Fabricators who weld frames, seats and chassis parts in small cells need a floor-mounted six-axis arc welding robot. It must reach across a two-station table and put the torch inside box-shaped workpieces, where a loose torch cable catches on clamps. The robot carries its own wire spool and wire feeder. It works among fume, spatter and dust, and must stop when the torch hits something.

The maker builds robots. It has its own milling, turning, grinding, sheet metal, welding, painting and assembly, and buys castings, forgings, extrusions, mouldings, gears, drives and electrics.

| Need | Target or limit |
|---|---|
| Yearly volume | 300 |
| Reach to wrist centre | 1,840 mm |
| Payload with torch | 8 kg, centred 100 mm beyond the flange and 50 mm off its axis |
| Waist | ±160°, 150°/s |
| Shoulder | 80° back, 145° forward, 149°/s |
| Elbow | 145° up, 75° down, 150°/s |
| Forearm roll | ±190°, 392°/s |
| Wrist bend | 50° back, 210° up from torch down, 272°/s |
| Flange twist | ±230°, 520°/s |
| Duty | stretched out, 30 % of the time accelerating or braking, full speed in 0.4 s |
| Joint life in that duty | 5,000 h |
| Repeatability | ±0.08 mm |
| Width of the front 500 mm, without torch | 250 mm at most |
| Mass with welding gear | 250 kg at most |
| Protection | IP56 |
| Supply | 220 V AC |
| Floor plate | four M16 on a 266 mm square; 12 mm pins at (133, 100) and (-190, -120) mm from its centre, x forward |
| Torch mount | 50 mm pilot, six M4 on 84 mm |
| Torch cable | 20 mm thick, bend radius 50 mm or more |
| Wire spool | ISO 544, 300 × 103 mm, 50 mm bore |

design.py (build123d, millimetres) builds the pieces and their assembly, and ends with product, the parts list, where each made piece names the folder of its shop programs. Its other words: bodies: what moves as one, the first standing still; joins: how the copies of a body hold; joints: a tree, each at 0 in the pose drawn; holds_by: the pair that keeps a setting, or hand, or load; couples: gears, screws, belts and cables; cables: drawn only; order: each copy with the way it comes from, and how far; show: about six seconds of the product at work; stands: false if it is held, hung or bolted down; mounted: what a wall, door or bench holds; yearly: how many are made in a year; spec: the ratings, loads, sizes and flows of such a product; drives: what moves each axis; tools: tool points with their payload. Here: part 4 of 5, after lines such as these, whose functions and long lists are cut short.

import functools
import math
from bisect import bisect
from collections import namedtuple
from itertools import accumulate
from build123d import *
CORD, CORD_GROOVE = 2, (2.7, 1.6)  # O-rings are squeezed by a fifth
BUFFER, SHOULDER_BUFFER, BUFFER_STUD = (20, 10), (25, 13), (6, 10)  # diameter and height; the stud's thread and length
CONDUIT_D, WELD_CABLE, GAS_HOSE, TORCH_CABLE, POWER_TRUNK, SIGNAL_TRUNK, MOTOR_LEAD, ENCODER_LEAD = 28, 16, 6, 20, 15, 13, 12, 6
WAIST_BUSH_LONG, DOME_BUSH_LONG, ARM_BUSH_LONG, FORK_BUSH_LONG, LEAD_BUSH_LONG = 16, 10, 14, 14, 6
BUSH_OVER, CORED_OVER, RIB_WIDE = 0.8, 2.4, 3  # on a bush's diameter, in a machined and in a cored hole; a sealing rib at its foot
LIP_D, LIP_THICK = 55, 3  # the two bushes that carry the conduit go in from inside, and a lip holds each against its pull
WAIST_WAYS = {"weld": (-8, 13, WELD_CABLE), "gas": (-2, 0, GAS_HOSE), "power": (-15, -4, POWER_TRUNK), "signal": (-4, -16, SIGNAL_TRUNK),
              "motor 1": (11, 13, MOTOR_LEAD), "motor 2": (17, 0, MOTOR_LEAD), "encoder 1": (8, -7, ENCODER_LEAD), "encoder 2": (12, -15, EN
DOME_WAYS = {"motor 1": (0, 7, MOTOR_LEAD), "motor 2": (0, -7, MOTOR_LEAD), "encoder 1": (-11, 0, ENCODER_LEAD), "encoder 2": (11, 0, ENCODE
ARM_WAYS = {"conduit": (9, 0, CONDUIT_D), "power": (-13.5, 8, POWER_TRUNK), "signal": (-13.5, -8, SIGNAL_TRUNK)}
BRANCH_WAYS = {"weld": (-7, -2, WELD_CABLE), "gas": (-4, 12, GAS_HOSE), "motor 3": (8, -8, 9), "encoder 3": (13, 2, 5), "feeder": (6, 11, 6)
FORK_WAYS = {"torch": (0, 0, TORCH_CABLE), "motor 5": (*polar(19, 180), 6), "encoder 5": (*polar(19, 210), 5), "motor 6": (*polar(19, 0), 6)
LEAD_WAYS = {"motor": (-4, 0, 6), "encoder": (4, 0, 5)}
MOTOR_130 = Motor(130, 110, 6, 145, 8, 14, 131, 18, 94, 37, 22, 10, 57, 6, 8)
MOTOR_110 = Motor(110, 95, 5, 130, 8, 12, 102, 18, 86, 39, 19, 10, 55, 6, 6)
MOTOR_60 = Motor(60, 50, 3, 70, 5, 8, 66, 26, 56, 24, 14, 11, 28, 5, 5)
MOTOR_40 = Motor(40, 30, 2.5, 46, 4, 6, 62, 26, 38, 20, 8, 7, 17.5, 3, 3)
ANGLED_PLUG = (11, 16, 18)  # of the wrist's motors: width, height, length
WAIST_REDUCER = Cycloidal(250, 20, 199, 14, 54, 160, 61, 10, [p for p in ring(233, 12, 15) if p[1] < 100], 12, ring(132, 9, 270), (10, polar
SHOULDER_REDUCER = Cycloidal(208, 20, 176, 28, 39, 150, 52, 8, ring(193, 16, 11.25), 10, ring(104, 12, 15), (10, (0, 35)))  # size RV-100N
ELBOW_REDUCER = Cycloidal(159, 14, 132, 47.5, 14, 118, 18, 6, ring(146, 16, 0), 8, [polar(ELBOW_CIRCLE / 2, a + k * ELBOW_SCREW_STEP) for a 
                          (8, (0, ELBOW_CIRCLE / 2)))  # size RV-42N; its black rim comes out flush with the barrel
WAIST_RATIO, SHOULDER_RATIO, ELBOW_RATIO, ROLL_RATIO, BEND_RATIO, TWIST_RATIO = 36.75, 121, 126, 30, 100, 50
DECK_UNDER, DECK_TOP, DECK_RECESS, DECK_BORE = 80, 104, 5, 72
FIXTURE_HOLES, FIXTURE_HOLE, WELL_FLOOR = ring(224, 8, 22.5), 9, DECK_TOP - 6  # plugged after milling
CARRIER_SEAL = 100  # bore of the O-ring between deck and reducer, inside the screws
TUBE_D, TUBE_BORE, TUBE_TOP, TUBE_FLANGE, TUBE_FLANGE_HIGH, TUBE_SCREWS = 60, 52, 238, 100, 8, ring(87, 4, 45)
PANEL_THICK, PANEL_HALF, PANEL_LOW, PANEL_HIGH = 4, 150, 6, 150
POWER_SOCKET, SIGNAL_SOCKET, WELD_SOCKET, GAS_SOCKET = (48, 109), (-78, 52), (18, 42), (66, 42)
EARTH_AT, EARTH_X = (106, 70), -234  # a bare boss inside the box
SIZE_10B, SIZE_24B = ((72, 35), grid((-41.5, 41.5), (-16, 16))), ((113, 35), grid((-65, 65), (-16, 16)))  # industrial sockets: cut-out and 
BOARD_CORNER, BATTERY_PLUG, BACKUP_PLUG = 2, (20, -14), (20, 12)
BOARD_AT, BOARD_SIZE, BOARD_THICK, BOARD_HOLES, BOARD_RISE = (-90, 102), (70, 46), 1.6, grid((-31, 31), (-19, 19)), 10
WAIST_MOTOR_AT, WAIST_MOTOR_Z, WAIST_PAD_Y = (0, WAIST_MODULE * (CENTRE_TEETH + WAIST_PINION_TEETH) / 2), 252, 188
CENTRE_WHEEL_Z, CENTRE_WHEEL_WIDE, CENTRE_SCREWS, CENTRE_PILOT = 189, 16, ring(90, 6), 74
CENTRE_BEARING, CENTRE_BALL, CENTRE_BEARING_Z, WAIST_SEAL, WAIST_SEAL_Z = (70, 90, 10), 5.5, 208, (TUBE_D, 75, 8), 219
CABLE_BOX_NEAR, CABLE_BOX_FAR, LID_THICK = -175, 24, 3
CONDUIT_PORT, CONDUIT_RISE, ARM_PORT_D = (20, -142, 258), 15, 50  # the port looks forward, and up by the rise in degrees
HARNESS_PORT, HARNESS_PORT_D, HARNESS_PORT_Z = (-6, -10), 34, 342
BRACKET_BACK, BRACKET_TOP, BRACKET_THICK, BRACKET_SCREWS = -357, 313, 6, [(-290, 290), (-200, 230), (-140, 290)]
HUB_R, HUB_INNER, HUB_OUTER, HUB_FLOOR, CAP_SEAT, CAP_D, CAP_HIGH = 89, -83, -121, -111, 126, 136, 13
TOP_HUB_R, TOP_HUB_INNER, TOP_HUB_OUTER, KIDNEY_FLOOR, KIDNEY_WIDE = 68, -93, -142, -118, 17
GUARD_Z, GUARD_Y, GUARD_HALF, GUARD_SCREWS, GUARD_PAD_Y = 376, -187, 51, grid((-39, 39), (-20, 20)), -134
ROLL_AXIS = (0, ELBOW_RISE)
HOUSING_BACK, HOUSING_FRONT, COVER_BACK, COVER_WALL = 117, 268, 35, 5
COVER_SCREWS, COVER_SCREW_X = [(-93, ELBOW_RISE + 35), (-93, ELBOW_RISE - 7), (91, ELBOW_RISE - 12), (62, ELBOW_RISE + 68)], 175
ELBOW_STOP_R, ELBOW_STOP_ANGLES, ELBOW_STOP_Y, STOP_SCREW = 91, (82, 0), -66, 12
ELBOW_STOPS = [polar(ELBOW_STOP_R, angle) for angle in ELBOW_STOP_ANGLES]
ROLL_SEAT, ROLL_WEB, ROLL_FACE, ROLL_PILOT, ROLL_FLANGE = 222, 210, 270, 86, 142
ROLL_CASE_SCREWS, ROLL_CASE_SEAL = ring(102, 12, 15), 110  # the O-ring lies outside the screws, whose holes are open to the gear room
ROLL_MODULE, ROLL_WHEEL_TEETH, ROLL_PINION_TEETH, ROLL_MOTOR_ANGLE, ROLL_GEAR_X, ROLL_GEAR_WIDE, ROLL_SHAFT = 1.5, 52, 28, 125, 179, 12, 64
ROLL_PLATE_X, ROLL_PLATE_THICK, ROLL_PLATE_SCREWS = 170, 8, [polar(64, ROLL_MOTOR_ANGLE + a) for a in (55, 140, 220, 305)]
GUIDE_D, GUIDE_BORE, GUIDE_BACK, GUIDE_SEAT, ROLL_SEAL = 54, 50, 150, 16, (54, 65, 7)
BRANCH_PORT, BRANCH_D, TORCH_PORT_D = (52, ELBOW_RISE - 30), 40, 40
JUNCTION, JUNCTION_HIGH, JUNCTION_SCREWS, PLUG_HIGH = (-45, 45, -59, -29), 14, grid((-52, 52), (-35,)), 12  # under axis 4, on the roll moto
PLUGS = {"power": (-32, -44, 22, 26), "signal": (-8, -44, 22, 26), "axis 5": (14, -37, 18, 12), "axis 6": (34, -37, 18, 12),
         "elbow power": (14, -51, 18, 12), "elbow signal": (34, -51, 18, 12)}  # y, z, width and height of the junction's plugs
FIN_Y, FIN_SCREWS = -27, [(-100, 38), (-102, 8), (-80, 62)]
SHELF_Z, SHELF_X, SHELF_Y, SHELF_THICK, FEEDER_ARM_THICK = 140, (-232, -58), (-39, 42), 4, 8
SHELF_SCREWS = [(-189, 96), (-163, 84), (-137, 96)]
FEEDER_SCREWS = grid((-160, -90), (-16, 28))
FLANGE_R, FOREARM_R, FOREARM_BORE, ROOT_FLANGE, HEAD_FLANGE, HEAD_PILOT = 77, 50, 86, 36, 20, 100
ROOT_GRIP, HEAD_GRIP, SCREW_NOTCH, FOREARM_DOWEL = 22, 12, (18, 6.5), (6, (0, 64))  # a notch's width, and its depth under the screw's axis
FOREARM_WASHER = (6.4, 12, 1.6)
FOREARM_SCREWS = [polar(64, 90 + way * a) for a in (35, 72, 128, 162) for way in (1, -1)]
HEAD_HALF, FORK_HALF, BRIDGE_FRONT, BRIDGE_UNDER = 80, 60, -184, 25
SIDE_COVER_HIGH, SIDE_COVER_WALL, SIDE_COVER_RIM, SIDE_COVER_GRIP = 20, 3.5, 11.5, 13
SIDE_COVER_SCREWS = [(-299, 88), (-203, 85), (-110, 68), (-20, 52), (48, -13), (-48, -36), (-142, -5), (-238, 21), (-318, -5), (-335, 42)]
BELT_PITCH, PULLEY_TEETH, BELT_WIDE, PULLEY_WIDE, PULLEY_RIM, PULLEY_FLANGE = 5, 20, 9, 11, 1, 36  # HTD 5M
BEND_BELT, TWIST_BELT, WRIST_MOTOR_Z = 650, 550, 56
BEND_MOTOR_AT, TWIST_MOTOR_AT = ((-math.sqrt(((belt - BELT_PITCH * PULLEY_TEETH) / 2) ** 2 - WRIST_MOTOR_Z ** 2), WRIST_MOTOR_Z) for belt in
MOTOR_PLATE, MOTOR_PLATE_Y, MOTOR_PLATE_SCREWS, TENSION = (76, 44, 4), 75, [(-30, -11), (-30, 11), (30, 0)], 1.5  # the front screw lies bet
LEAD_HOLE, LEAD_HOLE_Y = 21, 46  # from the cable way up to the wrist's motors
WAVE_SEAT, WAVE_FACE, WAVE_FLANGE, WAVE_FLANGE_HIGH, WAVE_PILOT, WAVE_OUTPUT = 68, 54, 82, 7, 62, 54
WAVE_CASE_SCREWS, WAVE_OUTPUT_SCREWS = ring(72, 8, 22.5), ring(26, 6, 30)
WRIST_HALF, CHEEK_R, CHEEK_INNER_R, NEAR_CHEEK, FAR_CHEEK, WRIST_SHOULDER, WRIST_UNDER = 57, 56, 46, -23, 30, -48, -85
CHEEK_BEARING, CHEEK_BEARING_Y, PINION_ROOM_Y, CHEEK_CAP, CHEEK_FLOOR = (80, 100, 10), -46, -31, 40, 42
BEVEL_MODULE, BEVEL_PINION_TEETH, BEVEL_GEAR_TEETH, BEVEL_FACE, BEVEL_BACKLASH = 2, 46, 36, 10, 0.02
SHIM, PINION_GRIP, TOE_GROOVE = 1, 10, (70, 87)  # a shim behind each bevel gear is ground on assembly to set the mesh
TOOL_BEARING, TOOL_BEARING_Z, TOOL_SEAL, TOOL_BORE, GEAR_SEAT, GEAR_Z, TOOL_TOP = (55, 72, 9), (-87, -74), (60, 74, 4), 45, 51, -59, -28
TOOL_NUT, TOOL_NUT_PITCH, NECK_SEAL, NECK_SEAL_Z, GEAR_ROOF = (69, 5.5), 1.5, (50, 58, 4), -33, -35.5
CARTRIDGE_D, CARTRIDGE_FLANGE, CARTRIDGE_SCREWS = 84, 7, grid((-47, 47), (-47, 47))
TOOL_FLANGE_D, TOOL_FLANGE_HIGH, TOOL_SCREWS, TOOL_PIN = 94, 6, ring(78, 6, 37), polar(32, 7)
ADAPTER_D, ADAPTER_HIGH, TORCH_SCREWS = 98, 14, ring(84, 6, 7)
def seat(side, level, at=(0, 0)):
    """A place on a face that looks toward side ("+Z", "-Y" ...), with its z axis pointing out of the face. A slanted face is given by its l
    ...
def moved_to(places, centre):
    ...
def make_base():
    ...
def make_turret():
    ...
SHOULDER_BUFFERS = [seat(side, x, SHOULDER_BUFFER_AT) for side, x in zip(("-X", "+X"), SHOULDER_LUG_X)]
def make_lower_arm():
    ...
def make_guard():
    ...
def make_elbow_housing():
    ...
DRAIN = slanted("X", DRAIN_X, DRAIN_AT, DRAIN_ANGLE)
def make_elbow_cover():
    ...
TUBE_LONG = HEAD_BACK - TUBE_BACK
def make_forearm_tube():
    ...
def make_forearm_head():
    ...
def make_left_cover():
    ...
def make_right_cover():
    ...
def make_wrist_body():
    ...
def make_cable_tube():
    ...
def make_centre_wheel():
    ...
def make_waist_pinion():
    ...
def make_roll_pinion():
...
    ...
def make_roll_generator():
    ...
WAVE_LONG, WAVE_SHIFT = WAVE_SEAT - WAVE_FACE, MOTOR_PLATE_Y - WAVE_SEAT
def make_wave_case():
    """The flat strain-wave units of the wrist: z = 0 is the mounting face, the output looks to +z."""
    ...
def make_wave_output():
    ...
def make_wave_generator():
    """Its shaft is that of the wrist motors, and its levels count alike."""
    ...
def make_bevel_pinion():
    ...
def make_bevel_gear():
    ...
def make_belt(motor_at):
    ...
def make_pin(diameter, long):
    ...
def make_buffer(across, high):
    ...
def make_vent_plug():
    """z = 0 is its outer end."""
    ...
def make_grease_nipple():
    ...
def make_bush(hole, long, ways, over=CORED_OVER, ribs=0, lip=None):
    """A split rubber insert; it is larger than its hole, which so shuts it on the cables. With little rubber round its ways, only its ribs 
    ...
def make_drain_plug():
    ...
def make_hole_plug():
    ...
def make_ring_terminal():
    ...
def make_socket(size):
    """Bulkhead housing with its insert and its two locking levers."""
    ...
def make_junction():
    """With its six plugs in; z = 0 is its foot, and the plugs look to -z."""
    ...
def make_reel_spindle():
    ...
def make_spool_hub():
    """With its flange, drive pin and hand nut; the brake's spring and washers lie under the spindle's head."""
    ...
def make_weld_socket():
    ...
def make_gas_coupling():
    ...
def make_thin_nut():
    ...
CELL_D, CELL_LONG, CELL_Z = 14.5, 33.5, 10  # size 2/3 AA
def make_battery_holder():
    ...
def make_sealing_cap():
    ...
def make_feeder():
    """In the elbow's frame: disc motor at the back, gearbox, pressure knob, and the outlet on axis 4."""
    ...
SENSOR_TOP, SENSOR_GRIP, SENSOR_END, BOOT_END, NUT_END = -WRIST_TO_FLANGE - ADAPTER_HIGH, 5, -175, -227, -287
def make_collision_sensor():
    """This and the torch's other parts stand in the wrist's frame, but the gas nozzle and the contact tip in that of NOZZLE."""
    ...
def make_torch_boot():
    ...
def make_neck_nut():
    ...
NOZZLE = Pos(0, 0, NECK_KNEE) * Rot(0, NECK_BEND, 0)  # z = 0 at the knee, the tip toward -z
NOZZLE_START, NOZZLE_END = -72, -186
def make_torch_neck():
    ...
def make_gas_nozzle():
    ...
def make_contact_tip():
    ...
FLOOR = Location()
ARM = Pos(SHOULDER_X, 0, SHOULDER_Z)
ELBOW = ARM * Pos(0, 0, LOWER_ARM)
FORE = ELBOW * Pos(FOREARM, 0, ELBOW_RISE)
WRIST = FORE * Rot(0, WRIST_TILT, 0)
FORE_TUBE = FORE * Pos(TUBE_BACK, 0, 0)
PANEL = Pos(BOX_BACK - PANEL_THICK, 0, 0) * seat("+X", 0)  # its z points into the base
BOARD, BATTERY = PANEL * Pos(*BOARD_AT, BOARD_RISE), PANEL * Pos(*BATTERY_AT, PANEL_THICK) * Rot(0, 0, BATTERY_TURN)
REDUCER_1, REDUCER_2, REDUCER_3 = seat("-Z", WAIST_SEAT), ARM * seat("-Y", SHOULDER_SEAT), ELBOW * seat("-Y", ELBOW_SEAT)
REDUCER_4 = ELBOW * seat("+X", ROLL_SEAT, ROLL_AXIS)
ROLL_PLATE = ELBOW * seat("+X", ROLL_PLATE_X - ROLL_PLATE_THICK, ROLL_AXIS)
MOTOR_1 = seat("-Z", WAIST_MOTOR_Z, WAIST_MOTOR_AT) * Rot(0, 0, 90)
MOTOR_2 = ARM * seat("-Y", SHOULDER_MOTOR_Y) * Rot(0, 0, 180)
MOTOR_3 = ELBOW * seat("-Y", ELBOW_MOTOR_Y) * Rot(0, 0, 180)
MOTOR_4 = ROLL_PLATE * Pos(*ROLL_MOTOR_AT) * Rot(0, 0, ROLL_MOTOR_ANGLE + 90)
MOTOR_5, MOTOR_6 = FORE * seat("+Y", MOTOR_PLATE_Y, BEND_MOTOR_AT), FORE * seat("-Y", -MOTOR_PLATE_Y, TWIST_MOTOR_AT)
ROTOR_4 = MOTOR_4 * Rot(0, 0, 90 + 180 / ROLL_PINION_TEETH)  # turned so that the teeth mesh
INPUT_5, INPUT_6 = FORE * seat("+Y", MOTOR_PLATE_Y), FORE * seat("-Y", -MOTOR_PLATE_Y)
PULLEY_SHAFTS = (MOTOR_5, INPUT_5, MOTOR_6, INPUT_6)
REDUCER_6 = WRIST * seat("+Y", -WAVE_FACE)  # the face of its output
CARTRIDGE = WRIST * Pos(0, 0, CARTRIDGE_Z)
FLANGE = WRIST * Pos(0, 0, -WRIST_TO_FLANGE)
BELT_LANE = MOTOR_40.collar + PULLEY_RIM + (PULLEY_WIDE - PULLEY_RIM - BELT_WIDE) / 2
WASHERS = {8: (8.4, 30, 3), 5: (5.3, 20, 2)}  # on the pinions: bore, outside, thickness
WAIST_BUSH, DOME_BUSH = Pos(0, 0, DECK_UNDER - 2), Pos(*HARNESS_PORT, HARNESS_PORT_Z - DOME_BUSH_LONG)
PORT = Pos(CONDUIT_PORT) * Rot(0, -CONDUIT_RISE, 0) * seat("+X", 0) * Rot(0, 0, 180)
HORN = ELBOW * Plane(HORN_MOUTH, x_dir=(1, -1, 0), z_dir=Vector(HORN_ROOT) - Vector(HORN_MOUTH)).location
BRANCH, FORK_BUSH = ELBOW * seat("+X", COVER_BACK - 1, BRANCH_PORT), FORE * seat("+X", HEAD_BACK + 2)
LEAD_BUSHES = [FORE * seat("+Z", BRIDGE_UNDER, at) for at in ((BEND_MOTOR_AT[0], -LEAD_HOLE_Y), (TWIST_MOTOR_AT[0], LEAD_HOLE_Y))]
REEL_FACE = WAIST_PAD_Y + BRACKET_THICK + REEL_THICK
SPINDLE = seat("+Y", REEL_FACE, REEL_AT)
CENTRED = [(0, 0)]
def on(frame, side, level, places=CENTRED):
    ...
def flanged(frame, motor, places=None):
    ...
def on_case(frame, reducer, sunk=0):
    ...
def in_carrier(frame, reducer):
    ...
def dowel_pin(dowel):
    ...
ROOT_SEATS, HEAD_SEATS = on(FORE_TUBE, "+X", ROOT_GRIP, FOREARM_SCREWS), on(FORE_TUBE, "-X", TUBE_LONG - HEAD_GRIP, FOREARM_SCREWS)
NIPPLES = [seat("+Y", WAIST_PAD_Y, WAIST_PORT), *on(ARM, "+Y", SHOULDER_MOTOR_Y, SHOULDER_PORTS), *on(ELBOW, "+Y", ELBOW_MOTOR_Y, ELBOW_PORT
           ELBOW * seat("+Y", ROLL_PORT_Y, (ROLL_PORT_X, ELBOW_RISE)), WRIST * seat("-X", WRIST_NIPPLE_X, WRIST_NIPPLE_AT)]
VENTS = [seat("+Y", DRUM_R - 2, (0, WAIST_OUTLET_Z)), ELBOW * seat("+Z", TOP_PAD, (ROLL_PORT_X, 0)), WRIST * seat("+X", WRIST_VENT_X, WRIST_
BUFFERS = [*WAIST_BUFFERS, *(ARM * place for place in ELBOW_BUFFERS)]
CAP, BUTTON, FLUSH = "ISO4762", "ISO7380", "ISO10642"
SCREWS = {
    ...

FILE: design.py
    "Elbow output screw": (CAP, 8, 35, on(ELBOW, "-Y", KIDNEY_FLOOR, ELBOW_REDUCER.output_holes)),
    "Elbow case screw": (CAP, 6, 20, on_case(REDUCER_3, ELBOW_REDUCER, 6.5)),
    "Elbow gear screw": (CAP, 6, 60, on(MOTOR_3, "+Z", MOTOR_110.shaft_end + ELBOW_STEM[1])),
    "Elbow motor screw": (CAP, 8, 25, flanged(MOTOR_3, MOTOR_110)),
    "Elbow stop screw": (CAP, STOP_SCREW, 30, on(ELBOW, "-Y", ELBOW_STOP_Y, ELBOW_STOPS)),
    "Roll case screw": (CAP, 5, 20, on(REDUCER_4, "-Z", ROLL_WEB - ROLL_SEAT, ROLL_CASE_SCREWS)),
    "Roll pinion screw": (CAP, 5, 12, on(MOTOR_4, "+Z", MOTOR_60.shaft_end + 0.5 + WASHERS[5][2])),
    "Roll motor screw": (CAP, 5, 14, flanged(MOTOR_4, MOTOR_60)),
    "Roll plate screw": (CAP, 4, 16, on(ROLL_PLATE, "-Z", 0, ROLL_PLATE_SCREWS)),
    "Junction screw": (CAP, 4, 10, on(ROLL_PLATE, "-Z", -3, JUNCTION_SCREWS)),
    "Elbow cover screw": (CAP, 6, 70, on(ELBOW, "+X", COVER_SCREW_X, COVER_SCREWS)),
    "Feeder arm screw": (CAP, 8, 20, on(ELBOW, "-Y", FIN_Y - FEEDER_ARM_THICK, FIN_SCREWS)),
    "Shelf screw": (BUTTON, 6, 12, on(ELBOW, "-Y", SHELF_Y[0], SHELF_SCREWS)),
    "Feeder screw": (CAP, 6, 16, on(ELBOW, "-Z", SHELF_Z - SHELF_THICK, FEEDER_SCREWS)),
    "Forearm root screw": (CAP, 6, 35, [place * Pos(0, 0, FOREARM_WASHER[2]) for place in ROOT_SEATS]),
    "Forearm head screw": (CAP, 6, 25, [place * Pos(0, 0, FOREARM_WASHER[2]) for place in HEAD_SEATS]),
    "Bend case screw": (CAP, 4, 14, on(FORE, "+Y", WAVE_SEAT + WAVE_FLANGE_HIGH, WAVE_CASE_SCREWS)),
    "Twist case screw": (CAP, 4, 14, on(FORE, "-Y", -WAVE_SEAT - WAVE_FLANGE_HIGH, WAVE_CASE_SCREWS)),
    "Bend motor screw": (CAP, 4, 10, flanged(MOTOR_5, MOTOR_40, WRIST_MOTOR_SCREWS)),
    "Twist motor screw": (CAP, 4, 10, flanged(MOTOR_6, MOTOR_40, WRIST_MOTOR_SCREWS)),
    "Bend plate screw": (CAP, 4, 12, on(MOTOR_5, "+Z", MOTOR_PLATE[2], MOTOR_PLATE_SCREWS)),
    "Twist plate screw": (CAP, 4, 12, on(MOTOR_6, "+Z", MOTOR_PLATE[2], MOTOR_PLATE_SCREWS)),
    "Pulley screw": (BUTTON, 3, 8, [shaft * Pos(0, 0, MOTOR_40.collar + PULLEY_WIDE + PULLEY_RIM) for shaft in PULLEY_SHAFTS]),
    "Left cover screw": (CAP, 4, 20, on(FORE, "+Y", HEAD_HALF + SIDE_COVER_GRIP, SIDE_COVER_SCREWS)),
    "Right cover screw": (CAP, 4, 20, on(FORE, "-Y", -HEAD_HALF - SIDE_COVER_GRIP, SIDE_COVER_SCREWS)),
    "Bend output screw": (CAP, 5, 20, on(WRIST, "-Y", CHEEK_FLOOR, WAVE_OUTPUT_SCREWS)),
    "Bevel pinion screw": (CAP, 5, 20, on(REDUCER_6, "+Z", SHIM + PINION_GRIP, WAVE_OUTPUT_SCREWS)),
    "Cartridge screw": (CAP, 4, 12, on(CARTRIDGE, "-Z", 4 - CARTRIDGE_FLANGE, CARTRIDGE_SCREWS)),
    "Adapter screw": (CAP, 4, 12, on(FLANGE, "-Z", 7.5 - ADAPTER_HIGH, TOOL_SCREWS)),
    "Torch screw": (CAP, 4, 12, on(WRIST, "-Z", SENSOR_TOP - SENSOR_GRIP, TORCH_SCREWS)),
}


def screws(name):
    *kind, seats = SCREWS[name]
    return [place * make_screw(*kind) for place in seats]


def at_each(places, piece):
    return [place * piece for place in places]


def belt_place(shaft, motor):
    toward = (shaft.inverse() * motor).position
    return shaft * Pos(0, 0, BELT_LANE) * Rot(0, 0, math.degrees(math.atan2(-toward.Y, -toward.X)))


if __name__ == "__main__":
    assembly = Compound(children=[
        make_base(),  # Base-1
        PANEL * make_connector_panel(),  # Connector panel-1
        PANEL * seat("-Z", 0, SIGNAL_SOCKET) * make_socket(SIZE_10B),  # Socket-1
        PANEL * seat("-Z", 0, POWER_SOCKET) * make_socket(SIZE_24B),  # Power socket-1
        PANEL * seat("-Z", 0, WELD_SOCKET) * make_weld_socket(),  # Weld socket-1
        PANEL * seat("-Z", 0, GAS_SOCKET) * make_gas_coupling(),  # Gas coupling-1
        PANEL * Pos(*GAS_SOCKET, PANEL_THICK) * make_thin_nut(),  # Gas coupling nut-1
        *at_each(on(PANEL, "+Z", 0, moved_to(BOARD_HOLES, BOARD_AT)), make_ring(3, 4.2, BOARD_RISE)),  # Standoff
        BOARD * make_battery_board(),  # Battery board-1
        BATTERY * make_battery_holder(),  # Battery holder-1
        BATTERY * seat("+X", -CELL_LONG / 2, (0, CELL_Z)) * make_pin(CELL_D, CELL_LONG),  # Battery-1
        seat("-X", EARTH_X, EARTH_AT) * make_ring_terminal(),  # Earth terminal-1
        *at_each(on(FLOOR, "+Z", WELL_FLOOR, FIXTURE_HOLES), make_hole_plug()),  # Hole plug
        Pos(0, 0, DECK_UNDER + CORD_GROOVE[1] / 2) * make_o_ring(DECK_BORE),  # Tube O-ring-1
        Pos(0, 0, DECK_TOP - DECK_RECESS + CORD_GROOVE[1] / 2) * make_o_ring(CARRIER_SEAL),  # Carrier O-ring-1
        Pos(0, 0, DECK_UNDER) * make_cable_tube(),  # Cable tube-1
        WAIST_BUSH * make_bush(TUBE_BORE, WAIST_BUSH_LONG, WAIST_WAYS.values(), BUSH_OVER),  # Waist bush-1
        *at_each((in_carrier(REDUCER_1, WAIST_REDUCER), in_carrier(REDUCER_2, SHOULDER_REDUCER)), dowel_pin(WAIST_REDUCER.dowel)),  # Carrier dowel

        *at_each(BUFFERS, make_buffer(*BUFFER)),  # Buffer
        REDUCER_1 * make_reducer_carrier(WAIST_REDUCER, (CENTRE_GEAR_D + 0.1, -20, 21), (TUBE_D + 4, 0, 70)),  # Waist carrier-1
        REDUCER_1 * make_reducer_case(WAIST_REDUCER),  # Waist reducer-1
        REDUCER_1 * make_centre_gear(),  # Centre gear-1
        REDUCER_1 * Pos(0, 0, CORD_GROOVE[1] / 2) * make_o_ring(WAIST_REDUCER.pilot + 1),  # Waist O-ring-1
        Pos(0, 0, CENTRE_WHEEL_Z) * make_centre_wheel(),  # Centre wheel-1
        Pos(0, 0, CENTRE_BEARING_Z) * make_centre_inner_ring(),  # Centre bearing inner-1
        Pos(0, 0, CENTRE_BEARING_Z) * make_centre_outer_ring(),  # Centre bearing outer-1
        seat("-Z", WAIST_SEAL_Z + WAIST_SEAL[2]) * make_lip_seal(*WAIST_SEAL),  # Waist seal-1
        make_turret(),  # Turret-1
        seat("-Y", CABLE_BOX_NEAR) * make_turret_lid(),  # Turret lid-1
        seat("-Y", WAIST_PAD_Y + BRACKET_THICK) * make_reel_bracket(),  # Reel bracket-1
        seat("-Y", REEL_FACE) * make_reel_plate(),  # Reel plate-1
        SPINDLE * make_reel_spindle(),  # Reel spindle-1
        SPINDLE * make_spool_hub(),  # Spool hub-1
        *at_each((MOTOR_1, MOTOR_2), make_motor_stator(MOTOR_130)),  # Motor 130
        *at_each((MOTOR_1, MOTOR_2), make_motor_rotor(MOTOR_130)),  # Rotor 130
        *at_each((MOTOR_1, MOTOR_2), make_motor_brake(MOTOR_130)),  # Brake 130
        *at_each((MOTOR_1, MOTOR_2), make_motor_encoder(MOTOR_130)),  # Encoder 130
        *at_each([motor * Pos(0, 0, -CORD_GROOVE[1] / 2) for motor in (MOTOR_1, MOTOR_2)], make_o_ring(MOTOR_130.pilot + 0.5)),  # Motor 130 O-ring
        MOTOR_1 * make_waist_pinion(),  # Waist pinion-1
        MOTOR_1 * Pos(0, 0, MOTOR_130.shaft_end + 0.5) * make_ring(*WASHERS[8]),  # Waist pinion washer-1
        REDUCER_2 * make_reducer_case(SHOULDER_REDUCER),  # Shoulder reducer-1
        REDUCER_2 * make_reducer_carrier(SHOULDER_REDUCER, (MOTOR_130.shaft + 17, -30, 4), (SHOULDER_STEM[0] + 1, 0, 39)),  # Shoulder carrier-1
        REDUCER_2 * Pos(0, 0, CORD_GROOVE[1] / 2) * make_o_ring(SHOULDER_REDUCER.pilot + 1),  # Shoulder O-ring-1
        MOTOR_2 * make_input_gear(MOTOR_130, SHOULDER_STEM),  # Shoulder input gear-1
        *at_each(NIPPLES, make_grease_nipple()),  # Grease nipple
        *at_each(VENTS, make_vent_plug()),  # Vent plug
        PORT * make_bush(ARM_PORT_D, ARM_BUSH_LONG, ARM_WAYS.values(), ribs=2, lip=-LIP_THICK),  # Conduit bush-1
        HORN * make_bush(ARM_PORT_D, ARM_BUSH_LONG, ARM_WAYS.values(), ribs=2, lip=ARM_BUSH_LONG),  # Horn bush-1
        DOME_BUSH * make_bush(HARNESS_PORT_D, DOME_BUSH_LONG, DOME_WAYS.values(), ribs=2),  # Harness bush-1
        ARM * make_lower_arm(),  # Lower arm-1
        *at_each([ARM * place for place in SHOULDER_BUFFERS], make_buffer(*SHOULDER_BUFFER)),  # Shoulder buffer
        ARM * seat("-Y", HUB_OUTER) * make_shoulder_cap(),  # Shoulder cap-1
        ARM * Pos(0, GUARD_Y, GUARD_Z) * make_guard(),  # Conduit guard-1
        ELBOW * make_elbow_housing(),  # Elbow housing-1
        ELBOW * make_elbow_cover(),  # Elbow cover-1
        ELBOW * DRAIN * make_drain_plug(),  # Drain plug-1
        REDUCER_3 * make_reducer_case(ELBOW_REDUCER, 6.5),  # Elbow reducer-1
        REDUCER_3 * make_reducer_carrier(ELBOW_REDUCER, (ELBOW_STEM[0] + 1, -55, 0)),  # Elbow carrier-1
        in_carrier(REDUCER_3, ELBOW_REDUCER) * dowel_pin(ELBOW_REDUCER.dowel),  # Elbow dowel-1
        REDUCER_3 * Pos(0, 0, CORD_GROOVE[1] / 2) * make_o_ring(ELBOW_REDUCER.pilot + 1),  # Elbow O-ring-1
        MOTOR_3 * make_input_gear(MOTOR_110, ELBOW_STEM),  # Elbow input gear-1
        MOTOR_3 * make_motor_stator(MOTOR_110),  # Motor 110-1
        MOTOR_3 * make_motor_rotor(MOTOR_110),  # Rotor 110-1
        MOTOR_3 * make_motor_brake(MOTOR_110),  # Brake 110-1
        MOTOR_3 * make_motor_encoder(MOTOR_110),  # Encoder 110-1
        MOTOR_3 * Pos(0, 0, -CORD_GROOVE[1] / 2) * make_o_ring(MOTOR_110.pilot + 0.5),  # Motor 110 O-ring-1
        REDUCER_4 * make_roll_case(),  # Roll reducer-1
        REDUCER_4 * make_roll_output(),  # Roll output-1
        REDUCER_4 * make_roll_generator(),  # Roll wave generator-1
        REDUCER_4 * Pos(0, 0, CORD_GROOVE[1] / 2) * make_o_ring(ROLL_CASE_SEAL),  # Roll O-ring-1
        ELBOW * seat("+X", ROLL_GEAR_X, ROLL_AXIS) * Rot(0, 0, ROLL_MOTOR_ANGLE) * make_roll_wheel(),  # Roll wheel-1
        ROTOR_4 * make_roll_pinion(),  # Roll pinion-1
        MOTOR_4 * Pos(0, 0, MOTOR_60.shaft_end + 0.5) * make_ring(*WASHERS[5]),  # Roll pinion washer-1
        ROLL_PLATE * make_roll_motor_plate(),  # Roll motor plate-1
        ROLL_PLATE * make_junction(),  # Junction-1
        ROLL_PLATE * Pos(0, 0, ROLL_PLATE_THICK - ROLL_SEAL[2]) * make_lip_seal(*ROLL_SEAL),  # Roll seal-1
        MOTOR_4 * make_motor_stator(MOTOR_60),  # Motor 60-1
        ROTOR_4 * make_motor_rotor(MOTOR_60),  # Rotor 60-1
        MOTOR_4 * make_motor_brake(MOTOR_60),  # Brake 60-1
        MOTOR_4 * make_motor_encoder(MOTOR_60),  # Encoder 60-1
        MOTOR_4 * Pos(0, 0, -CORD_GROOVE[1] / 2) * make_o_ring(MOTOR_60.pilot + 0.5),  # Motor 60 O-ring-1
        ELBOW * seat("+X", COVER_BACK - 1, ROLL_AXIS) * make_bush(TORCH_PORT_D, COVER_WALL + 1, [FORK_WAYS["torch"]]),  # Torch cable bush-1
        BRANCH * make_bush(BRANCH_D, COVER_WALL + 1, BRANCH_WAYS.values()),  # Branch bush-1
        ELBOW * seat("-Y", FIN_Y) * make_feeder_arm(),  # Feeder arm-1
        ELBOW * make_feeder_shelf(),  # Feeder shelf-1
        ELBOW * make_feeder(),  # Feeder-1
        FORE_TUBE * make_forearm_tube(),  # Forearm tube-1
        *at_each([FORE_TUBE * seat("+X", x - FOREARM_DOWEL[0], FOREARM_DOWEL[1]) for x in (0, TUBE_LONG)], dowel_pin(FOREARM_DOWEL)),  # Forearm dowel
        *at_each(ROOT_SEATS + HEAD_SEATS, make_ring(*FOREARM_WASHER)),  # Forearm washer
        FORE_TUBE * seat("-X", 4 + GUIDE_SEAT) * make_guide_tube(),  # Guide tube-1
        FORE * make_forearm_head(),  # Forearm head-1
        FORK_BUSH * make_bush(FOREARM_BORE, FORK_BUSH_LONG, FORK_WAYS.values()),  # Fork bush-1
        *at_each(LEAD_BUSHES, make_bush(LEAD_HOLE, LEAD_BUSH_LONG, LEAD_WAYS.values(), ribs=1)),  # Lead bush
        FORE * Pos(0, HEAD_HALF, 0) * make_left_cover(),  # Left cover-1
        FORE * Pos(0, -HEAD_HALF, 0) * make_right_cover(),  # Right cover-1
        *at_each((MOTOR_5, MOTOR_6), make_wrist_motor_plate()),  # Wrist motor plate
        *at_each((MOTOR_5, MOTOR_6), make_motor_stator(MOTOR_40)),  # Motor 40
        *at_each((MOTOR_5, MOTOR_6), make_motor_rotor(MOTOR_40)),  # Rotor 40
        *at_each((MOTOR_5, MOTOR_6), make_motor_brake(MOTOR_40)),  # Brake 40
        *at_each((MOTOR_5, MOTOR_6), make_motor_encoder(MOTOR_40)),  # Encoder 40
        *at_each([shaft * Pos(0, 0, MOTOR_40.collar) for shaft in PULLEY_SHAFTS], make_pulley()),  # Pulley
        *at_each([shaft * Pos(0, 0, MOTOR_40.collar + PULLEY_WIDE) for shaft in PULLEY_SHAFTS], make_pulley_flange()),  # Pulley flange
        belt_place(INPUT_5, MOTOR_5) * make_belt(BEND_MOTOR_AT),  # Bend belt-1
        belt_place(INPUT_6, MOTOR_6) * make_belt(TWIST_MOTOR_AT),  # Twist belt-1
        FORE * seat("-Y", WAVE_SEAT) * make_wave_case(),  # Bend reducer-1
        WRIST * seat("-Y", WAVE_SEAT) * make_wave_output(),  # Bend output-1
        INPUT_5 * make_wave_generator(),  # Bend wave generator-1
        FORE * seat("+Y", -WAVE_SEAT) * make_wave_case(),  # Twist reducer-1
        REDUCER_6 * Pos(0, 0, -WAVE_LONG) * make_wave_output(),  # Twist output-1
        INPUT_6 * make_wave_generator(),  # Twist wave generator-1
        REDUCER_6 * make_pinion_shim(),  # Pinion shim-1
        WRIST * make_wrist_body(),  # Wrist body-1
        WRIST * seat("-Y", 0) * Rot(0, 0, 270) * make_bevel_pinion(),  # Bevel pinion-1
        WRIST * seat("-Y", CHEEK_BEARING_Y) * make_inner_ring(*CHEEK_BEARING),  # Cheek bearing inner-1
        WRIST * seat("-Y", CHEEK_BEARING_Y) * make_outer_ring(*CHEEK_BEARING),  # Cheek bearing outer-1
        *at_each((WRIST * seat("-Y", NEAR_CHEEK), WRIST * seat("+Y", FAR_CHEEK)), make_sealing_cap()),  # Sealing cap
        CARTRIDGE * make_bearing_cartridge(),  # Bearing cartridge-1
        CARTRIDGE * make_cartridge_shim(),  # Cartridge shim-1
        *at_each([WRIST * Pos(0, 0, z) for z in TOOL_BEARING_Z], make_inner_ring(*TOOL_BEARING)),  # Tool bearing inner
        *at_each([WRIST * Pos(0, 0, z) for z in TOOL_BEARING_Z], make_outer_ring(*TOOL_BEARING)),  # Tool bearing outer
        WRIST * Pos(0, 0, TOOL_BEARING_Z[0] - 1 - TOOL_SEAL[2]) * make_lip_seal(*TOOL_SEAL),  # Tool seal-1
        WRIST * seat("-Z", NECK_SEAL_Z + NECK_SEAL[2]) * make_lip_seal(*NECK_SEAL),  # Neck seal-1
        WRIST * Pos(0, 0, SPACER_Z) * make_tool_spacer(),  # Tool spacer-1
        WRIST * Pos(0, 0, TOOL_NUT_Z) * make_tool_nut(),  # Tool nut-1
        FLANGE * make_tool_shaft(),  # Tool shaft-1
        WRIST * seat("-Z", TOOL_TOP) * make_wear_bush(),  # Wear bush-1
        WRIST * seat("-Z", 0) * Rot(0, 0, 180 / BEVEL_GEAR_TEETH) * make_bevel_gear(),  # Bevel gear-1
        FLANGE * seat("-Z", TOOL_FLANGE_HIGH - 2, TOOL_PIN) * make_pin(TOOL_PIN_D, 10),  # Locating pin-1
        FLANGE * make_torch_adapter(),  # Torch adapter-1
        WRIST * make_collision_sensor(),  # Collision sensor-1
        WRIST * make_torch_boot(),  # Torch boot-1
        WRIST * make_neck_nut(),  # Neck nut-1
        WRIST * make_torch_neck(),  # Torch neck-1
        WRIST * NOZZLE * make_gas_nozzle(),  # Gas nozzle-1
        WRIST * NOZZLE * make_contact_tip(),  # Contact tip-1
        *screws("Panel screw"),  # Panel screw
        *screws("Socket screw"),  # Socket screw
        *screws("Earth screw"),  # Earth screw
        *screws("Board screw"),  # Board screw
        *screws("Battery screw"),  # Battery screw
        *screws("Cable tube screw"),  # Cable tube screw
        *screws("Waist carrier screw"),  # Waist carrier screw
        *screws("Waist case screw"),  # Waist case screw
        *screws("Centre wheel screw"),  # Centre wheel screw
        *screws("Waist pinion screw"),  # Waist pinion screw
        *screws("Waist motor screw"),  # Waist motor screw
        *screws("Shoulder case screw"),  # Shoulder case screw
        *screws("Shoulder gear screw"),  # Shoulder gear screw
        *screws("Shoulder motor screw"),  # Shoulder motor screw
        *screws("Lid screw"),  # Lid screw
        *screws("Reel plate screw"),  # Reel plate screw
        *screws("Spindle screw"),  # Spindle screw
        *screws("Reel bracket screw"),  # Reel bracket screw
        *screws("Shoulder output screw"),  # Shoulder output screw
        *screws("Guard screw"),  # Guard screw
        *screws("Elbow output screw"),  # Elbow output screw
        *screws("Elbow case screw"),  # Elbow case screw
        *screws("Elbow gear screw"),  # Elbow gear screw
        *screws("Elbow motor screw"),  # Elbow motor screw
        *screws("Elbow stop screw"),  # Elbow stop screw
        *screws("Roll case screw"),  # Roll case screw
        *screws("Roll pinion screw"),  # Roll pinion screw
        *screws("Roll motor screw"),  # Roll motor screw
        *screws("Roll plate screw"),  # Roll plate screw
        *screws("Junction screw"),  # Junction screw
        *screws("Elbow cover screw"),  # Elbow cover screw
        *screws("Feeder arm screw"),  # Feeder arm screw
        *screws("Shelf screw"),  # Shelf screw
        *screws("Feeder screw"),  # Feeder screw
        *screws("Forearm root screw"),  # Forearm root screw
        *screws("Forearm head screw"),  # Forearm head screw
        *screws("Bend case screw"),  # Bend case screw
        *screws("Twist case screw"),  # Twist case screw
        *screws("Bend motor screw"),  # Bend motor screw
        *screws("Twist motor screw"),  # Twist motor screw
        *screws("Bend plate screw"),  # Bend plate screw
        *screws("Twist plate screw"),  # Twist plate screw
        *screws("Pulley screw"),  # Pulley screw
        *screws("Left cover screw"),  # Left cover screw
        *screws("Right cover screw"),  # Right cover screw
        *screws("Bend output screw"),  # Bend output screw
        *screws("Bevel pinion screw"),  # Bevel pinion screw
        *screws("Cartridge screw"),  # Cartridge screw
        *screws("Adapter screw"),  # Adapter screw
        *screws("Torch screw"),  # Torch screw
    ])


# ---------------------------------------------------------------- the product
BLUE, GREY, DARK = "#3a68c4 paint", "#48484a paint", "#2a2a2c plastic"
TORCH_GREY = "#929294 paint"
IRON, CAST_ALLOY, ALLOY, GEAR_STEEL, PLATE_STEEL = "ductile iron", "aluminium A356", "aluminium 6061-T6", "alloy steel 42CrMo4", "mild steel S235"


def made(name, material, finish, **more):
    return {name: {"folder": name.lower().replace(" ", "_"), "material": material, "finish": finish, **more}}


def bought(name, what, material, finish, grams=None, **more):
    return {name: {"bought": what, "material": material, "finish": finish, **({"grams": grams} if grams else {}), **more}}


def unit(what, *parts):
    """The parts (name, finish, grams, threads) of one bought unit."""
    return {name: {"bought": what, "material": "steel", "finish": finish, "grams": grams, **({"threads": tapped_holes[0]} if tapped_holes else {})} for name, finish, grams, *tapped_holes in parts}


def servo(motor, rating, grams):
    shares = (("Motor", GREY, 0.58), ("Rotor", "steel", 0.24, shaft_thread(motor)), ("Brake", GREY, 0.13), ("Encoder", GREY, 0.05))
    return unit(f"AC servo motor {motor.frame} mm, 220 V {rating}, with shaft seal, 24 V brake and absolute encoder", *((f"{part} {motor.frame}", finish, round(grams * share), *rest) for part, finish, share, *rest in shares))


def wrist_reducer(axis, ratio):
    return unit(f"sealed flat strain wave reducer, {WAVE_FLANGE} across, {ratio}:1, with crossed roller bearing", (f"{axis} reducer", "steel", 340),
                (f"{axis} output", "steel", 240, threads(5, WAVE_LONG, WAVE_LONG - 11, WAVE_OUTPUT_SCREWS)), (f"{axis} wave generator", "steel", 90, shaft_thread(MOTOR_40)))


def rubber(name, what):
    return bought(name, what, "rubber NBR", "black rubber")


def buffer(name, size, grams):
    return bought(name, f"polyurethane stop buffer {size[0]} x {size[1]}, on a steel plate with stud M{BUFFER_STUD[0]}", "TPU", BLUE.replace("paint", "plastic"), grams, threads=threads(BUFFER_STUD[0], 0, -BUFFER_STUD[1], CENTRED, True))


def every(*names):
    return [f"{name}-{k + 1}" for name in names for k in range(len(SCREWS[name][3]))]


def one(*names, copy=1):
    return [f"{name}-{copy}" for name in names]


def numbers(name, *copies):
    return [f"{name}-{k}" for k in copies]


def housing(motor, copy=1):
    return one(*(f"{part} {motor.frame}" for part in ("Motor", "Brake", "Encoder")), copy=copy)


def whole(motor, copy=1):
    return [*housing(motor, copy), f"Rotor {motor.frame}-{copy}"]


def pulley_set(copy):
    return one("Pulley", "Pulley flange", "Pulley screw", copy=copy)


def xyz(vector):
    return [round(v, 4) for v in Vector(vector)]


def hinge(name, carrier, body, frame, axis, travel=None):
    return {"name": name, "type": "hinge", "on": carrier, "moves": body, "at": xyz(frame.position), "axis": xyz(axis), **({"range": travel} if travel else {})}


X, Y, Z = Vector(1, 0, 0), Vector(0, 1, 0), Vector(0, 0, 1)
TOOL_AXIS = Plane(WRIST).z_dir


def put(copies, way=None, travel=60):
    return {"put": [f"{copies}-1"] if isinstance(copies, str) and copies[0] != "@" else [copies] if isinstance(copies, str) else copies, **({"from": xyz(way), "travel": travel} if way else {})}


def screw(name):
    """Screws come in along their own axis."""
    _, _, length, seats = SCREWS[name]
    return put(every(name), Plane(seats[0]).z_dir, length + 10)


def screwed_in(name, places, *copies):
    """Buffers, nipples and plugs, each along its own axis."""
    return [put(numbers(name, k), Plane(places[k - 1]).z_dir, 15) for k in copies]


def from_the_side(name, out, washers=()):
    """Screws, after their washers, that have something in line behind their heads: they come in toward the middle of their circle first."""
    seats = SCREWS[name][3]
    middle = sum((place.position for place in seats), Vector()) / len(seats)
    return [{"put": [copy], "path": [xyz(Plane(place).z_dir * out), xyz((place.position - middle).normalized() * 60)]} for copies in (washers, every(name)) for copy, place in zip(copies, seats)]


def between_the_cheeks(copies, across):
    """Down between the wrist's cheeks, and then into one of them."""
    return {"put": copies, "path": [[0, across, 0], [0, 0, 90]]}


def group(name, *group_steps):
    return {"group": name, "steps": list(group_steps)}


def belt_drive(axis, copy, way):
    """Motor, plate and pulleys of a wrist axis; the belt goes on before the pulleys' flanges."""
    pulleys = (2 * copy - 1, 2 * copy)
    return [group(f"{axis} motor", put(whole(MOTOR_40, copy)), put(one("Wrist motor plate", copy=copy), way, 30), screw(f"{axis} motor screw")), put(f"@{axis} motor", way, 140),
            screw(f"{axis} plate screw"), put(numbers("Pulley", *pulleys), way, 25), put(f"{axis} belt", way, 25),
            put(numbers("Pulley flange", *pulleys), way, 25), put(numbers("Pulley screw", *pulleys), way, 25)]


def world(frame, *place):
    return (frame * Pos(*place)).position


def along(body, frame, *corners):
    return [(body, world(frame, *corner)) for corner in corners]


def straight(body, frame, at, *levels):
    """Corners in line along the frame's z: through a bush, or out of a socket."""
    return along(body, frame, *((*at[:2], level) for level in levels))


def into(body, frame, motor, which, lead):
    """The last corners of a lead that ends in a motor's power (0) or encoder (1) plug."""
    mouth, way = motor_plugs(motor)[which]
    return along(body, frame, mouth + way * lead, mouth)


def bent(*corners):
    """The stations (body, point, direction) of a cable that runs from corner to corner, and rounds each as widely as its legs allow: to three diameters' radius or more."""
    legs = [b - a for (_, a), (_, b) in zip(corners, corners[1:])]
    turns = [0, *(math.tan(math.radians(a.get_angle(b)) / 2) for a, b in zip(legs, legs[1:])), 0]
    radii = [leg.length / max(a + b, 1e-3) for leg, a, b in zip(legs, turns, turns[1:])]
    stations = [(*corners[0], legs[0].normalized())]
    for (body, corner), before, after, turn, radius in zip(corners[1:], legs, [*legs[1:], legs[-1]], turns[1:], [*map(min, radii, radii[1:]), 0]):
        for way, side in ((before.normalized(), -1), (after.normalized(), 1)):
            place = corner + way * (side * radius * turn)
            if (place - stations[-1][1]).length > 0.5:
                stations.append((body, place, way))
    return stations


def cable(d, stations, finish="black rubber"):
    return {"d": d, "finish": finish, "through": [[body, xyz(place), xyz(way)] for body, place, way in stations]}


def on_turret(*corners):
    return along("turret", FLOOR, *corners)


def on_elbow(*corners):
    return along("elbow", ELBOW, *corners)


def up_the_waist(name, socket, across, tail, lead, corners, drop, rise):
    """From the tail of a socket, under the deck and through the waist bush, above which it twists in the cable tube and in a slack loop in the turret."""
    way, top = WAIST_WAYS[name], TUBE_TOP - WAIST_BUSH.position.Z
    return [*straight("base", PANEL, (socket[0] + across, socket[1]), tail, tail + lead), *along("base", FLOOR, *corners),
            *straight("base", WAIST_BUSH, way, -drop, 0, WAIST_BUSH_LONG), *straight("turret", WAIST_BUSH, way, top - 8, top + rise)]


def out_of_the_dome(name, below, above):
    return straight("turret", DOME_BUSH, DOME_WAYS[name], -below, 0, DOME_BUSH_LONG, DOME_BUSH_LONG + above)


def up_the_arm(name, lead, rise, to_shoulder, in_arm, to_horn, reach):
    """Through the turret's bush, past both axes, where it bends, and through the horn's bush."""
    way = ARM_WAYS[name]
    return [*straight("turret", PORT, way, -lead, 0, ARM_BUSH_LONG, ARM_BUSH_LONG + rise), *along("turret", ARM, *to_shoulder), *along("lower arm", ARM, *in_arm), *on_elbow(*to_horn),
            *straight("elbow", HORN, way, -reach, 0, ARM_BUSH_LONG)]


# The conduit holds only the weld cable and the gas hose. The two trunks lie behind it at the joints, and inside the lower arm between its windows
CONDUIT = bent(*up_the_arm("conduit", 1, 28, [(-44, -180, -176), (55, -190, -82)],
                           [(42, -190, 80), (30, -200, 170), (3, -203, 260), (3, -203, 500), (37, -204, 647), (86, -212, 770)], [(65, -181, 42)], 59))


def in_conduit(offset):
    return [(body, place + (X - Y - way * way.dot(X - Y)).normalized() * offset, way) for body, place, way in CONDUIT]


def to_the_feeder(name, offset, below, lead, reach, corners, inside, outside, last):
    """The weld cable and the gas hose: on through the conduit, and out at the back of the elbow cover."""
    way = (ARM_WAYS["conduit"][0] + offset, 0)
    return [*bent(*below, *straight("turret", PORT, way, -lead, -1))[:-1], *in_conduit(offset),
            *bent(*straight("elbow", HORN, way, ARM_BUSH_LONG, ARM_BUSH_LONG + reach), *on_elbow(*corners), *out_of_the_cover(name, inside, outside), *on_elbow(*last))[1:]]


def out_of_the_cover(name, inside, outside):
    return straight("elbow", BRANCH, BRANCH_WAYS[name], COVER_WALL + 1 + inside, COVER_WALL + 1, 0, -outside)


def from_plug(name, across, lead):
    y, z, *_ = PLUGS[name]
    return straight("elbow", ROLL_PLATE, (y + across, z), -JUNCTION_HIGH - PLUG_HIGH, -JUNCTION_HIGH - PLUG_HIGH - lead)

def to_the_junction(name, reach, corners, lead):
    return [*straight("elbow", HORN, ARM_WAYS[name], ARM_BUSH_LONG + reach), *on_elbow(*corners), *from_plug(name, 0, lead)[::-1]]


def through_the_roll(name, lead, reach):
    """It twists up to the fork's bush; the leads have a slack loop behind the guide tube."""
    way = FORK_WAYS[name]
    return [*straight("elbow", ELBOW * seat("+X", GUIDE_BACK, ROLL_AXIS), way, -lead, 0), *straight("forearm", FORK_BUSH, way, 0, FORK_BUSH_LONG, FORK_BUSH_LONG + reach)]


def to_wrist_motor(axis, lead, corner, below):
    return [*along("forearm", FORE, corner), *straight("forearm", LEAD_BUSHES[axis - 5], LEAD_WAYS[lead], -below, 0, WRIST_MOTOR_Z - ANGLED_PLUG[1] / 2 - BRIDGE_UNDER)]


def torch_way(y):
    """It bows up between the fork's beams. About 450 mm lie free there, which bend to no less than R60 over the whole range of axis 5."""
    return [*along("forearm", FORE, (-158, y, -16), (-126, y, TORCH_BOW)), *straight("wrist", WRIST, (0, y), TORCH_BOW, TOOL_TOP), *straight("flange", WRIST, (0, y), TORCH_END)]


TORCH_BOW, TORCH_END, SOCKET_TAIL, STICK_OUT = 75, -150, 16, 12
# Each way is given by its corners, and by the straight lengths at its plugs and bushes. But for the conduit
CABLES = [
    cable(CONDUIT_D, CONDUIT, "#343436 rubber"),
    cable(WELD_CABLE, to_the_feeder("weld", -3, [*up_the_waist("weld", WELD_SOCKET, 0, 28, 55, [(-98, 20, 42)], 76, 80), *on_turret((-79, -29, 278))], 164,
                                    17, [(75, -68, 201)], 61, 27, [(-70, 47, 192), (-96, 47, 192)])),
    cable(GAS_HOSE, to_the_feeder("gas", 8.3, [*up_the_waist("gas", GAS_SOCKET, 0, 22, 34, [(-108, 57, 15), (-41, -8, 13)], 72, 61), *on_turret((-110, -63, 275))], 104,
                                  6, [(122, -32, 182)], 45, 9, [(-36, 26, 186), (-62, 26, 186)]), "blue plastic"),
    cable(POWER_TRUNK, bent(*up_the_waist("power", POWER_SOCKET, -45, SOCKET_TAIL, 31, [(-155, -1, 27)], 49, 33), *on_turret((-115, 3, 282), (-96, -127, 213)),
                            *up_the_arm("power", 28, 18, [(-51, -153, -141), (3, -140, -57)], [(1, -158, 129), (1, -175, 222), (19, -147, 594), (0, -174, 663), (51, -169, 789)], [(6, -146, 74)], 35),
                            *to_the_junction("power", 35, [], 41))),
    cable(SIGNAL_TRUNK, bent(*up_the_waist("signal", SIGNAL_SOCKET, 22, SOCKET_TAIL, 57, [(-111, -35, 33)], 50, 56), *on_turret((-64, -44, 332), (-83, -69, 220)),
                             *up_the_arm("signal", 69, 12, [(-75, -130, -162), (-13, -144, -66)], [(-20, -144, 103), (-25, -173, 209), (-10, -148, 561), (-22, -166, 676), (36, -157, 764)], [(-2, -150, 66)], 59),
                             *to_the_junction("signal", 14, [(67, -42, 186)], 16))),
    cable(MOTOR_LEAD, bent(*up_the_waist("motor 1", POWER_SOCKET, -25, SOCKET_TAIL, 34, [(-163, 33, 53), (-40, 41, 40)], 38, 47), *on_turret((123, 11, 249), (69, -105, 269)),
                           *out_of_the_dome("motor 1", 37, 1)[:-1], *into("turret", MOTOR_1, MOTOR_130, 0, 39))),
    cable(MOTOR_LEAD, bent(*up_the_waist("motor 2", POWER_SOCKET, -5, SOCKET_TAIL, 33, [(-168, 55, 36), (19, 71, 9)], 51, 62), *on_turret((118, -58, 243), (14, -94, 219)),
                           *out_of_the_dome("motor 2", 13, 70), *on_turret((4, 69, 489)), *into("turret", MOTOR_2, MOTOR_130, 0, 59))),
    cable(ENCODER_LEAD, bent(*up_the_waist("encoder 1", SIGNAL_SOCKET, 8, SOCKET_TAIL, 46, [(-112, -44, 16), (-19, -21, 19)], 53, 42), *on_turret((76, -62, 316), (-20, -110, 286)),
                             *out_of_the_dome("encoder 1", 88, 32), *into("turret", MOTOR_1, MOTOR_130, 1, 42))),
    cable(ENCODER_LEAD, bent(*up_the_waist("encoder 2", SIGNAL_SOCKET, 0, SOCKET_TAIL, 24, [(-200, -68, 52), (-29, -42, 55)], 23, 37), *on_turret((133, -42, 224), (118, 2, 222)),
                             *out_of_the_dome("encoder 2", 21, 64), *on_turret((22, 81, 450)), *into("turret", MOTOR_2, MOTOR_130, 1, 52))),
    cable(9, bent(*from_plug("elbow power", 4, 44), *out_of_the_cover("motor 3", 23, 34), *on_elbow((-102, 120, 54)), *into("elbow", MOTOR_3, MOTOR_110, 0, 44))),
    cable(5, bent(*from_plug("elbow signal", 6, 24), *out_of_the_cover("encoder 3", 24, 21), *on_elbow((-69, 142, 54)), *into("elbow", MOTOR_3, MOTOR_110, 1, 18))),
    cable(6, bent(*from_plug("elbow signal", 0, 39), *on_elbow((77, 50, 179)), *out_of_the_cover("feeder", 11, 13), *on_elbow((-36, 26, 232), (-62, 26, 232)))),
    cable(6, bent(*from_plug("elbow power", -4, 25), *on_elbow((116, -45, 142), (97, -70, 187)), *into("elbow", MOTOR_4, MOTOR_60, 0, 13))),
    cable(5, bent(*from_plug("elbow signal", -6, 10), *on_elbow((113, 17, 136), (103, -33, 137), (72, -79, 194)), *into("elbow", MOTOR_4, MOTOR_60, 1, 13))),
    cable(6, bent(*from_plug("axis 5", 4, 79), *through_the_roll("motor 5", 75, 16), *to_wrist_motor(5, "motor", (-290, -42, -5), 18))),
    cable(5, bent(*from_plug("axis 5", -4, 84), *on_elbow((87, -44, 214)), *through_the_roll("encoder 5", 16, 20), *to_wrist_motor(5, "encoder", (-289, -49, -22), 42))),
    cable(6, bent(*from_plug("axis 6", 6, 13), *on_elbow((78, 71, 190)), *through_the_roll("motor 6", 68, 12), *to_wrist_motor(6, "motor", (-247, 40, 5), 17))),
    cable(5, bent(*from_plug("axis 6", 0, 20), *on_elbow((79, 57, 187)), *through_the_roll("encoder 6", 74, 12), *to_wrist_motor(6, "encoder", (-250, 39, -4), 26))),
    cable(4, bent(*from_plug("axis 6", -6, 61), *on_elbow((76, -9, 159)), *through_the_roll("sensor", 30, 30), *along("forearm", FORE, (-250, -14, -16)), *torch_way(-14)), "grey plastic"),
    cable(TORCH_CABLE, bent(*on_elbow((-30, *ROLL_AXIS)), *through_the_roll("torch", 20, 20), *torch_way(0))),
    cable(1.2, bent(*straight("flange", WRIST * NOZZLE, (0, 0), NOZZLE_END + 40, NOZZLE_END - STICK_OUT)), "steel"),  # welding wire
    *(cable(1.5, bent(*straight("base", BATTERY, (way * 15, 0), CELL_Z + CELL_D / 2, 30), *straight("base", BOARD, (BATTERY_PLUG[0], BATTERY_PLUG[1] + way * 1.25), 24, 8)), f"{colour} plastic")
      for way, colour in ((-1, "red"), (1, "black"))),  # battery leads
    cable(3, bent(*straight("base", BOARD, BACKUP_PLUG, 8, 32), *straight("base", PANEL, (SIGNAL_SOCKET[0] - 20, SIGNAL_SOCKET[1]), 42, SOCKET_TAIL)), "red plastic"),  # backup cores
    cable(3, bent(*straight("base", PANEL, (POWER_SOCKET[0] + 50, POWER_SOCKET[1]), SOCKET_TAIL, 34),
                  *along("base", FLOOR * Pos(EARTH_X - 2.5, *EARTH_AT), (0, 28, 28), (0, 28, 0), (0, 11, 0))), "green plastic"),  # earth
]


def drive(joint, motor, copy, rated, peak, speed, **more):
    return {"joint": joint, "by": one(f"Motor {motor.frame}", f"Rotor {motor.frame}", copy=copy), "rated": rated, "peak": peak, "speed": speed, "brake": True, **more}


def couple(follows, driver, ratio, *between, **more):
    return {"follows": follows, "drive": driver, **({"ratio": ratio} if ratio else {}), "between": [name if name[-1].isdigit() and "-" in name[-3:] else f"{name}-1" for name in between], **more}


ROOT_WASHERS, HEAD_WASHERS = (numbers("Forearm washer", *range(first, first + len(FOREARM_SCREWS))) for first in (1, 1 + len(FOREARM_SCREWS)))
SPOOL_HOLDER = "spool holder 50, with insulating hub, drive pin, adjustable friction brake and hand nut"

product = {
    "name": "Six-axis arc welding robot, 1840 mm reach",
    "yearly": 300,
    "pieces": {
        **made("Base", IRON, BLUE), **made("Turret", IRON, BLUE), **made("Lower arm", IRON, BLUE), **made("Conduit guard", CAST_ALLOY, BLUE),
        **made("Elbow housing", CAST_ALLOY, BLUE), **made("Elbow cover", CAST_ALLOY, BLUE), **made("Forearm tube", CAST_ALLOY, BLUE), **made("Forearm head", CAST_ALLOY, BLUE),
        **made("Left cover", CAST_ALLOY, BLUE), **made("Right cover", CAST_ALLOY, BLUE), **made("Wrist body", CAST_ALLOY, BLUE),
        **made("Cable tube", "steel C45", "blackened steel"), **made("Guide tube", "steel C45", "blackened steel"), **made("Shoulder cap", ALLOY, BLUE),
        **made("Wear bush", "acetal (POM)", "white plastic"), **made("Tool spacer", "steel C45", "steel"), **made("Pinion shim", PLATE_STEEL, "steel"), **made("Cartridge shim", PLATE_STEEL, "zinc steel"),
        **made("Centre wheel", GEAR_STEEL, "steel"), **made("Waist pinion", GEAR_STEEL, "steel"), **made("Roll wheel", GEAR_STEEL, "steel"), **made("Roll pinion", GEAR_STEEL, "steel"),
        **made("Tool shaft", GEAR_STEEL, "blackened steel", threads=threads(TOOL_BEARING[0], *TOOL_SEATS[2][:0:-1], CENTRED, True, TOOL_NUT_PITCH)),
        **made("Tool nut", "steel C45", "blackened steel", threads=threads(TOOL_BEARING[0], 0, TOOL_NUT[1], CENTRED, pitch=TOOL_NUT_PITCH)), **made("Pulley", ALLOY, "aluminium"), **made("Torch adapter", ALLOY, "aluminium"),
        **made("Bearing cartridge", ALLOY, "aluminium"), **made("Roll motor plate", ALLOY, "aluminium"),
        **made("Connector panel", PLATE_STEEL, BLUE), **made("Turret lid", PLATE_STEEL, BLUE), **made("Reel plate", PLATE_STEEL, GREY), **made("Reel bracket", PLATE_STEEL, GREY), **made("Feeder arm", PLATE_STEEL, GREY),
        **made("Feeder shelf", PLATE_STEEL, GREY), **made("Wrist motor plate", PLATE_STEEL, "zinc steel"), **made("Pulley flange", PLATE_STEEL, "zinc steel"), **made("Battery board", "FR4", "green"),
        **servo(MOTOR_130, "2 kW, 9.55 N m at 2000 rpm, up to 3500 rpm", 8400), **servo(MOTOR_110, "1.2 kW, 3.8 N m, up to 4000 rpm", 5200), **servo(MOTOR_60, "400 W, 1.27 N m, up to 6000 rpm", 1600), **servo(MOTOR_40, "150 W, 0.48 N m, up to 6000 rpm", 750),
        **unit(f"sealed hollow cycloidal reducer size 100C, {WAIST_RATIO}:1", ("Waist reducer", "steel", 9300), ("Waist carrier", "steel", 9000, carrier_threads(WAIST_REDUCER)),
               ("Centre gear", "steel", 1200, threads(6, CENTRE_GEAR_FACE, CENTRE_GEAR_FACE + 13, CENTRE_SCREWS))),
        **unit(f"sealed cycloidal reducer size RV-100N, 1000 N m at 15 rpm, 2500 N m to start and stop, {SHOULDER_REDUCER.flange} across, {SHOULDER_RATIO}:1",
               ("Shoulder reducer", BLUE, 4400), ("Shoulder carrier", "steel", 8600, carrier_threads(SHOULDER_REDUCER)), ("Shoulder input gear", "steel", 330)),
        **unit(f"sealed cycloidal reducer size RV-42N, 412 N m at 15 rpm, 1029 N m to start and stop, {ELBOW_REDUCER.flange} across, {ELBOW_RATIO}:1",
               ("Elbow reducer", "black paint", 2100), ("Elbow carrier", "blackened steel", 4200, carrier_threads(ELBOW_REDUCER)), ("Elbow input gear", "steel", 330)),
        **unit(f"sealed large-bore strain wave reducer, {ROLL_FLANGE} across, {ROLL_RATIO}:1, with crossed roller bearing", ("Roll reducer", "steel", 1200, threads(5, 0, 11, ROLL_CASE_SCREWS)),
               ("Roll output", "steel", 1900, threads(6, ROLL_LONG, 33.1, FOREARM_SCREWS)), ("Roll wave generator", "steel", 850)),
        **wrist_reducer("Bend", BEND_RATIO), **wrist_reducer("Twist", TWIST_RATIO),
        **unit("ball bearing 6814, 70 x 90 x 10", ("Centre bearing inner", "steel", 50), ("Centre bearing outer", "steel", 90)),
        **unit("ball bearing 6816-2RS, 80 x 100 x 10", ("Cheek bearing inner", "steel", 55), ("Cheek bearing outer", "steel", 95)),
        **unit("angular contact ball bearing 71811 AC, 55 x 72 x 9, one of a pair back to back", ("Tool bearing inner", "steel", 30), ("Tool bearing outer", "steel", 53)),
        # A gear maker supplies the bevel pair lapped to its backlash, with its bores and journal finished to these sizes
        **bought("Bevel pinion", f"hardened bevel gear, module 2, {BEVEL_PINION_TEETH} teeth", "steel", "steel"), **bought("Bevel gear", f"hardened bevel gear, module 2, {BEVEL_GEAR_TEETH} teeth, ground bore {GEAR_SEAT} H7", "steel", "steel"),
        **bought("Bend belt", f"timing belt HTD {BEND_BELT}-5M-9", "rubber CR", "black rubber"), **bought("Twist belt", f"timing belt HTD {TWIST_BELT}-5M-9", "rubber CR", "black rubber"),
        **rubber("Waist seal", "rotary shaft seal 60 x 75 x 8"), **rubber("Roll seal", "rotary shaft seal 54 x 65 x 7"), **rubber("Tool seal", "rotary shaft seal 60 x 74 x 4"), **rubber("Neck seal", "rotary shaft seal 50 x 58 x 4"),
        **bought("Sealing cap", "sealing end cap 40 x 4", "rubber NBR", BLUE),
        **rubber("Conduit bush", "split cable insert 50, three ways, with lip"), **rubber("Horn bush", "split cable insert 50, three ways, with lip, for a cored hole"), **rubber("Harness bush", "split cable insert 34, four ways"),
        **rubber("Branch bush", "split cable insert 40, five ways"), **rubber("Torch cable bush", "split cable insert 40, one way"), **rubber("Waist bush", "split cable insert 52, eight ways"),
        **rubber("Fork bush", "split cable insert 86, six ways"), **rubber("Lead bush", "split cable insert 21, two ways"),
        **buffer("Buffer", BUFFER, 11), **buffer("Shoulder buffer", SHOULDER_BUFFER, 17),
        **rubber("Hole plug", "ribbed sealing plug 9"), **rubber("Drain plug", "blind grommet 18"), **bought("Earth terminal", "serrated ring terminal M5, 2.5 mm2", "copper", "zinc steel"),
        "Tube O-ring": {"bought": "ORING 72x2"}, "Carrier O-ring": {"bought": "ORING 100x2"},
        "Waist O-ring": {"bought": "ORING 200x2"}, "Shoulder O-ring": {"bought": "ORING 177x2"}, "Elbow O-ring": {"bought": "ORING 133x2"}, "Motor 130 O-ring": {"bought": "ORING 110.5x2"}, "Motor 110 O-ring": {"bought": "ORING 95.5x2"},
        "Roll O-ring": {"bought": "ORING 110x2"}, "Motor 60 O-ring": {"bought": "ORING 50.5x2"},
        **bought("Grease nipple", "grease nipple DIN 71412 M6", "steel", "zinc steel", threads=threads(6, 0, -5.5, CENTRED, True)),
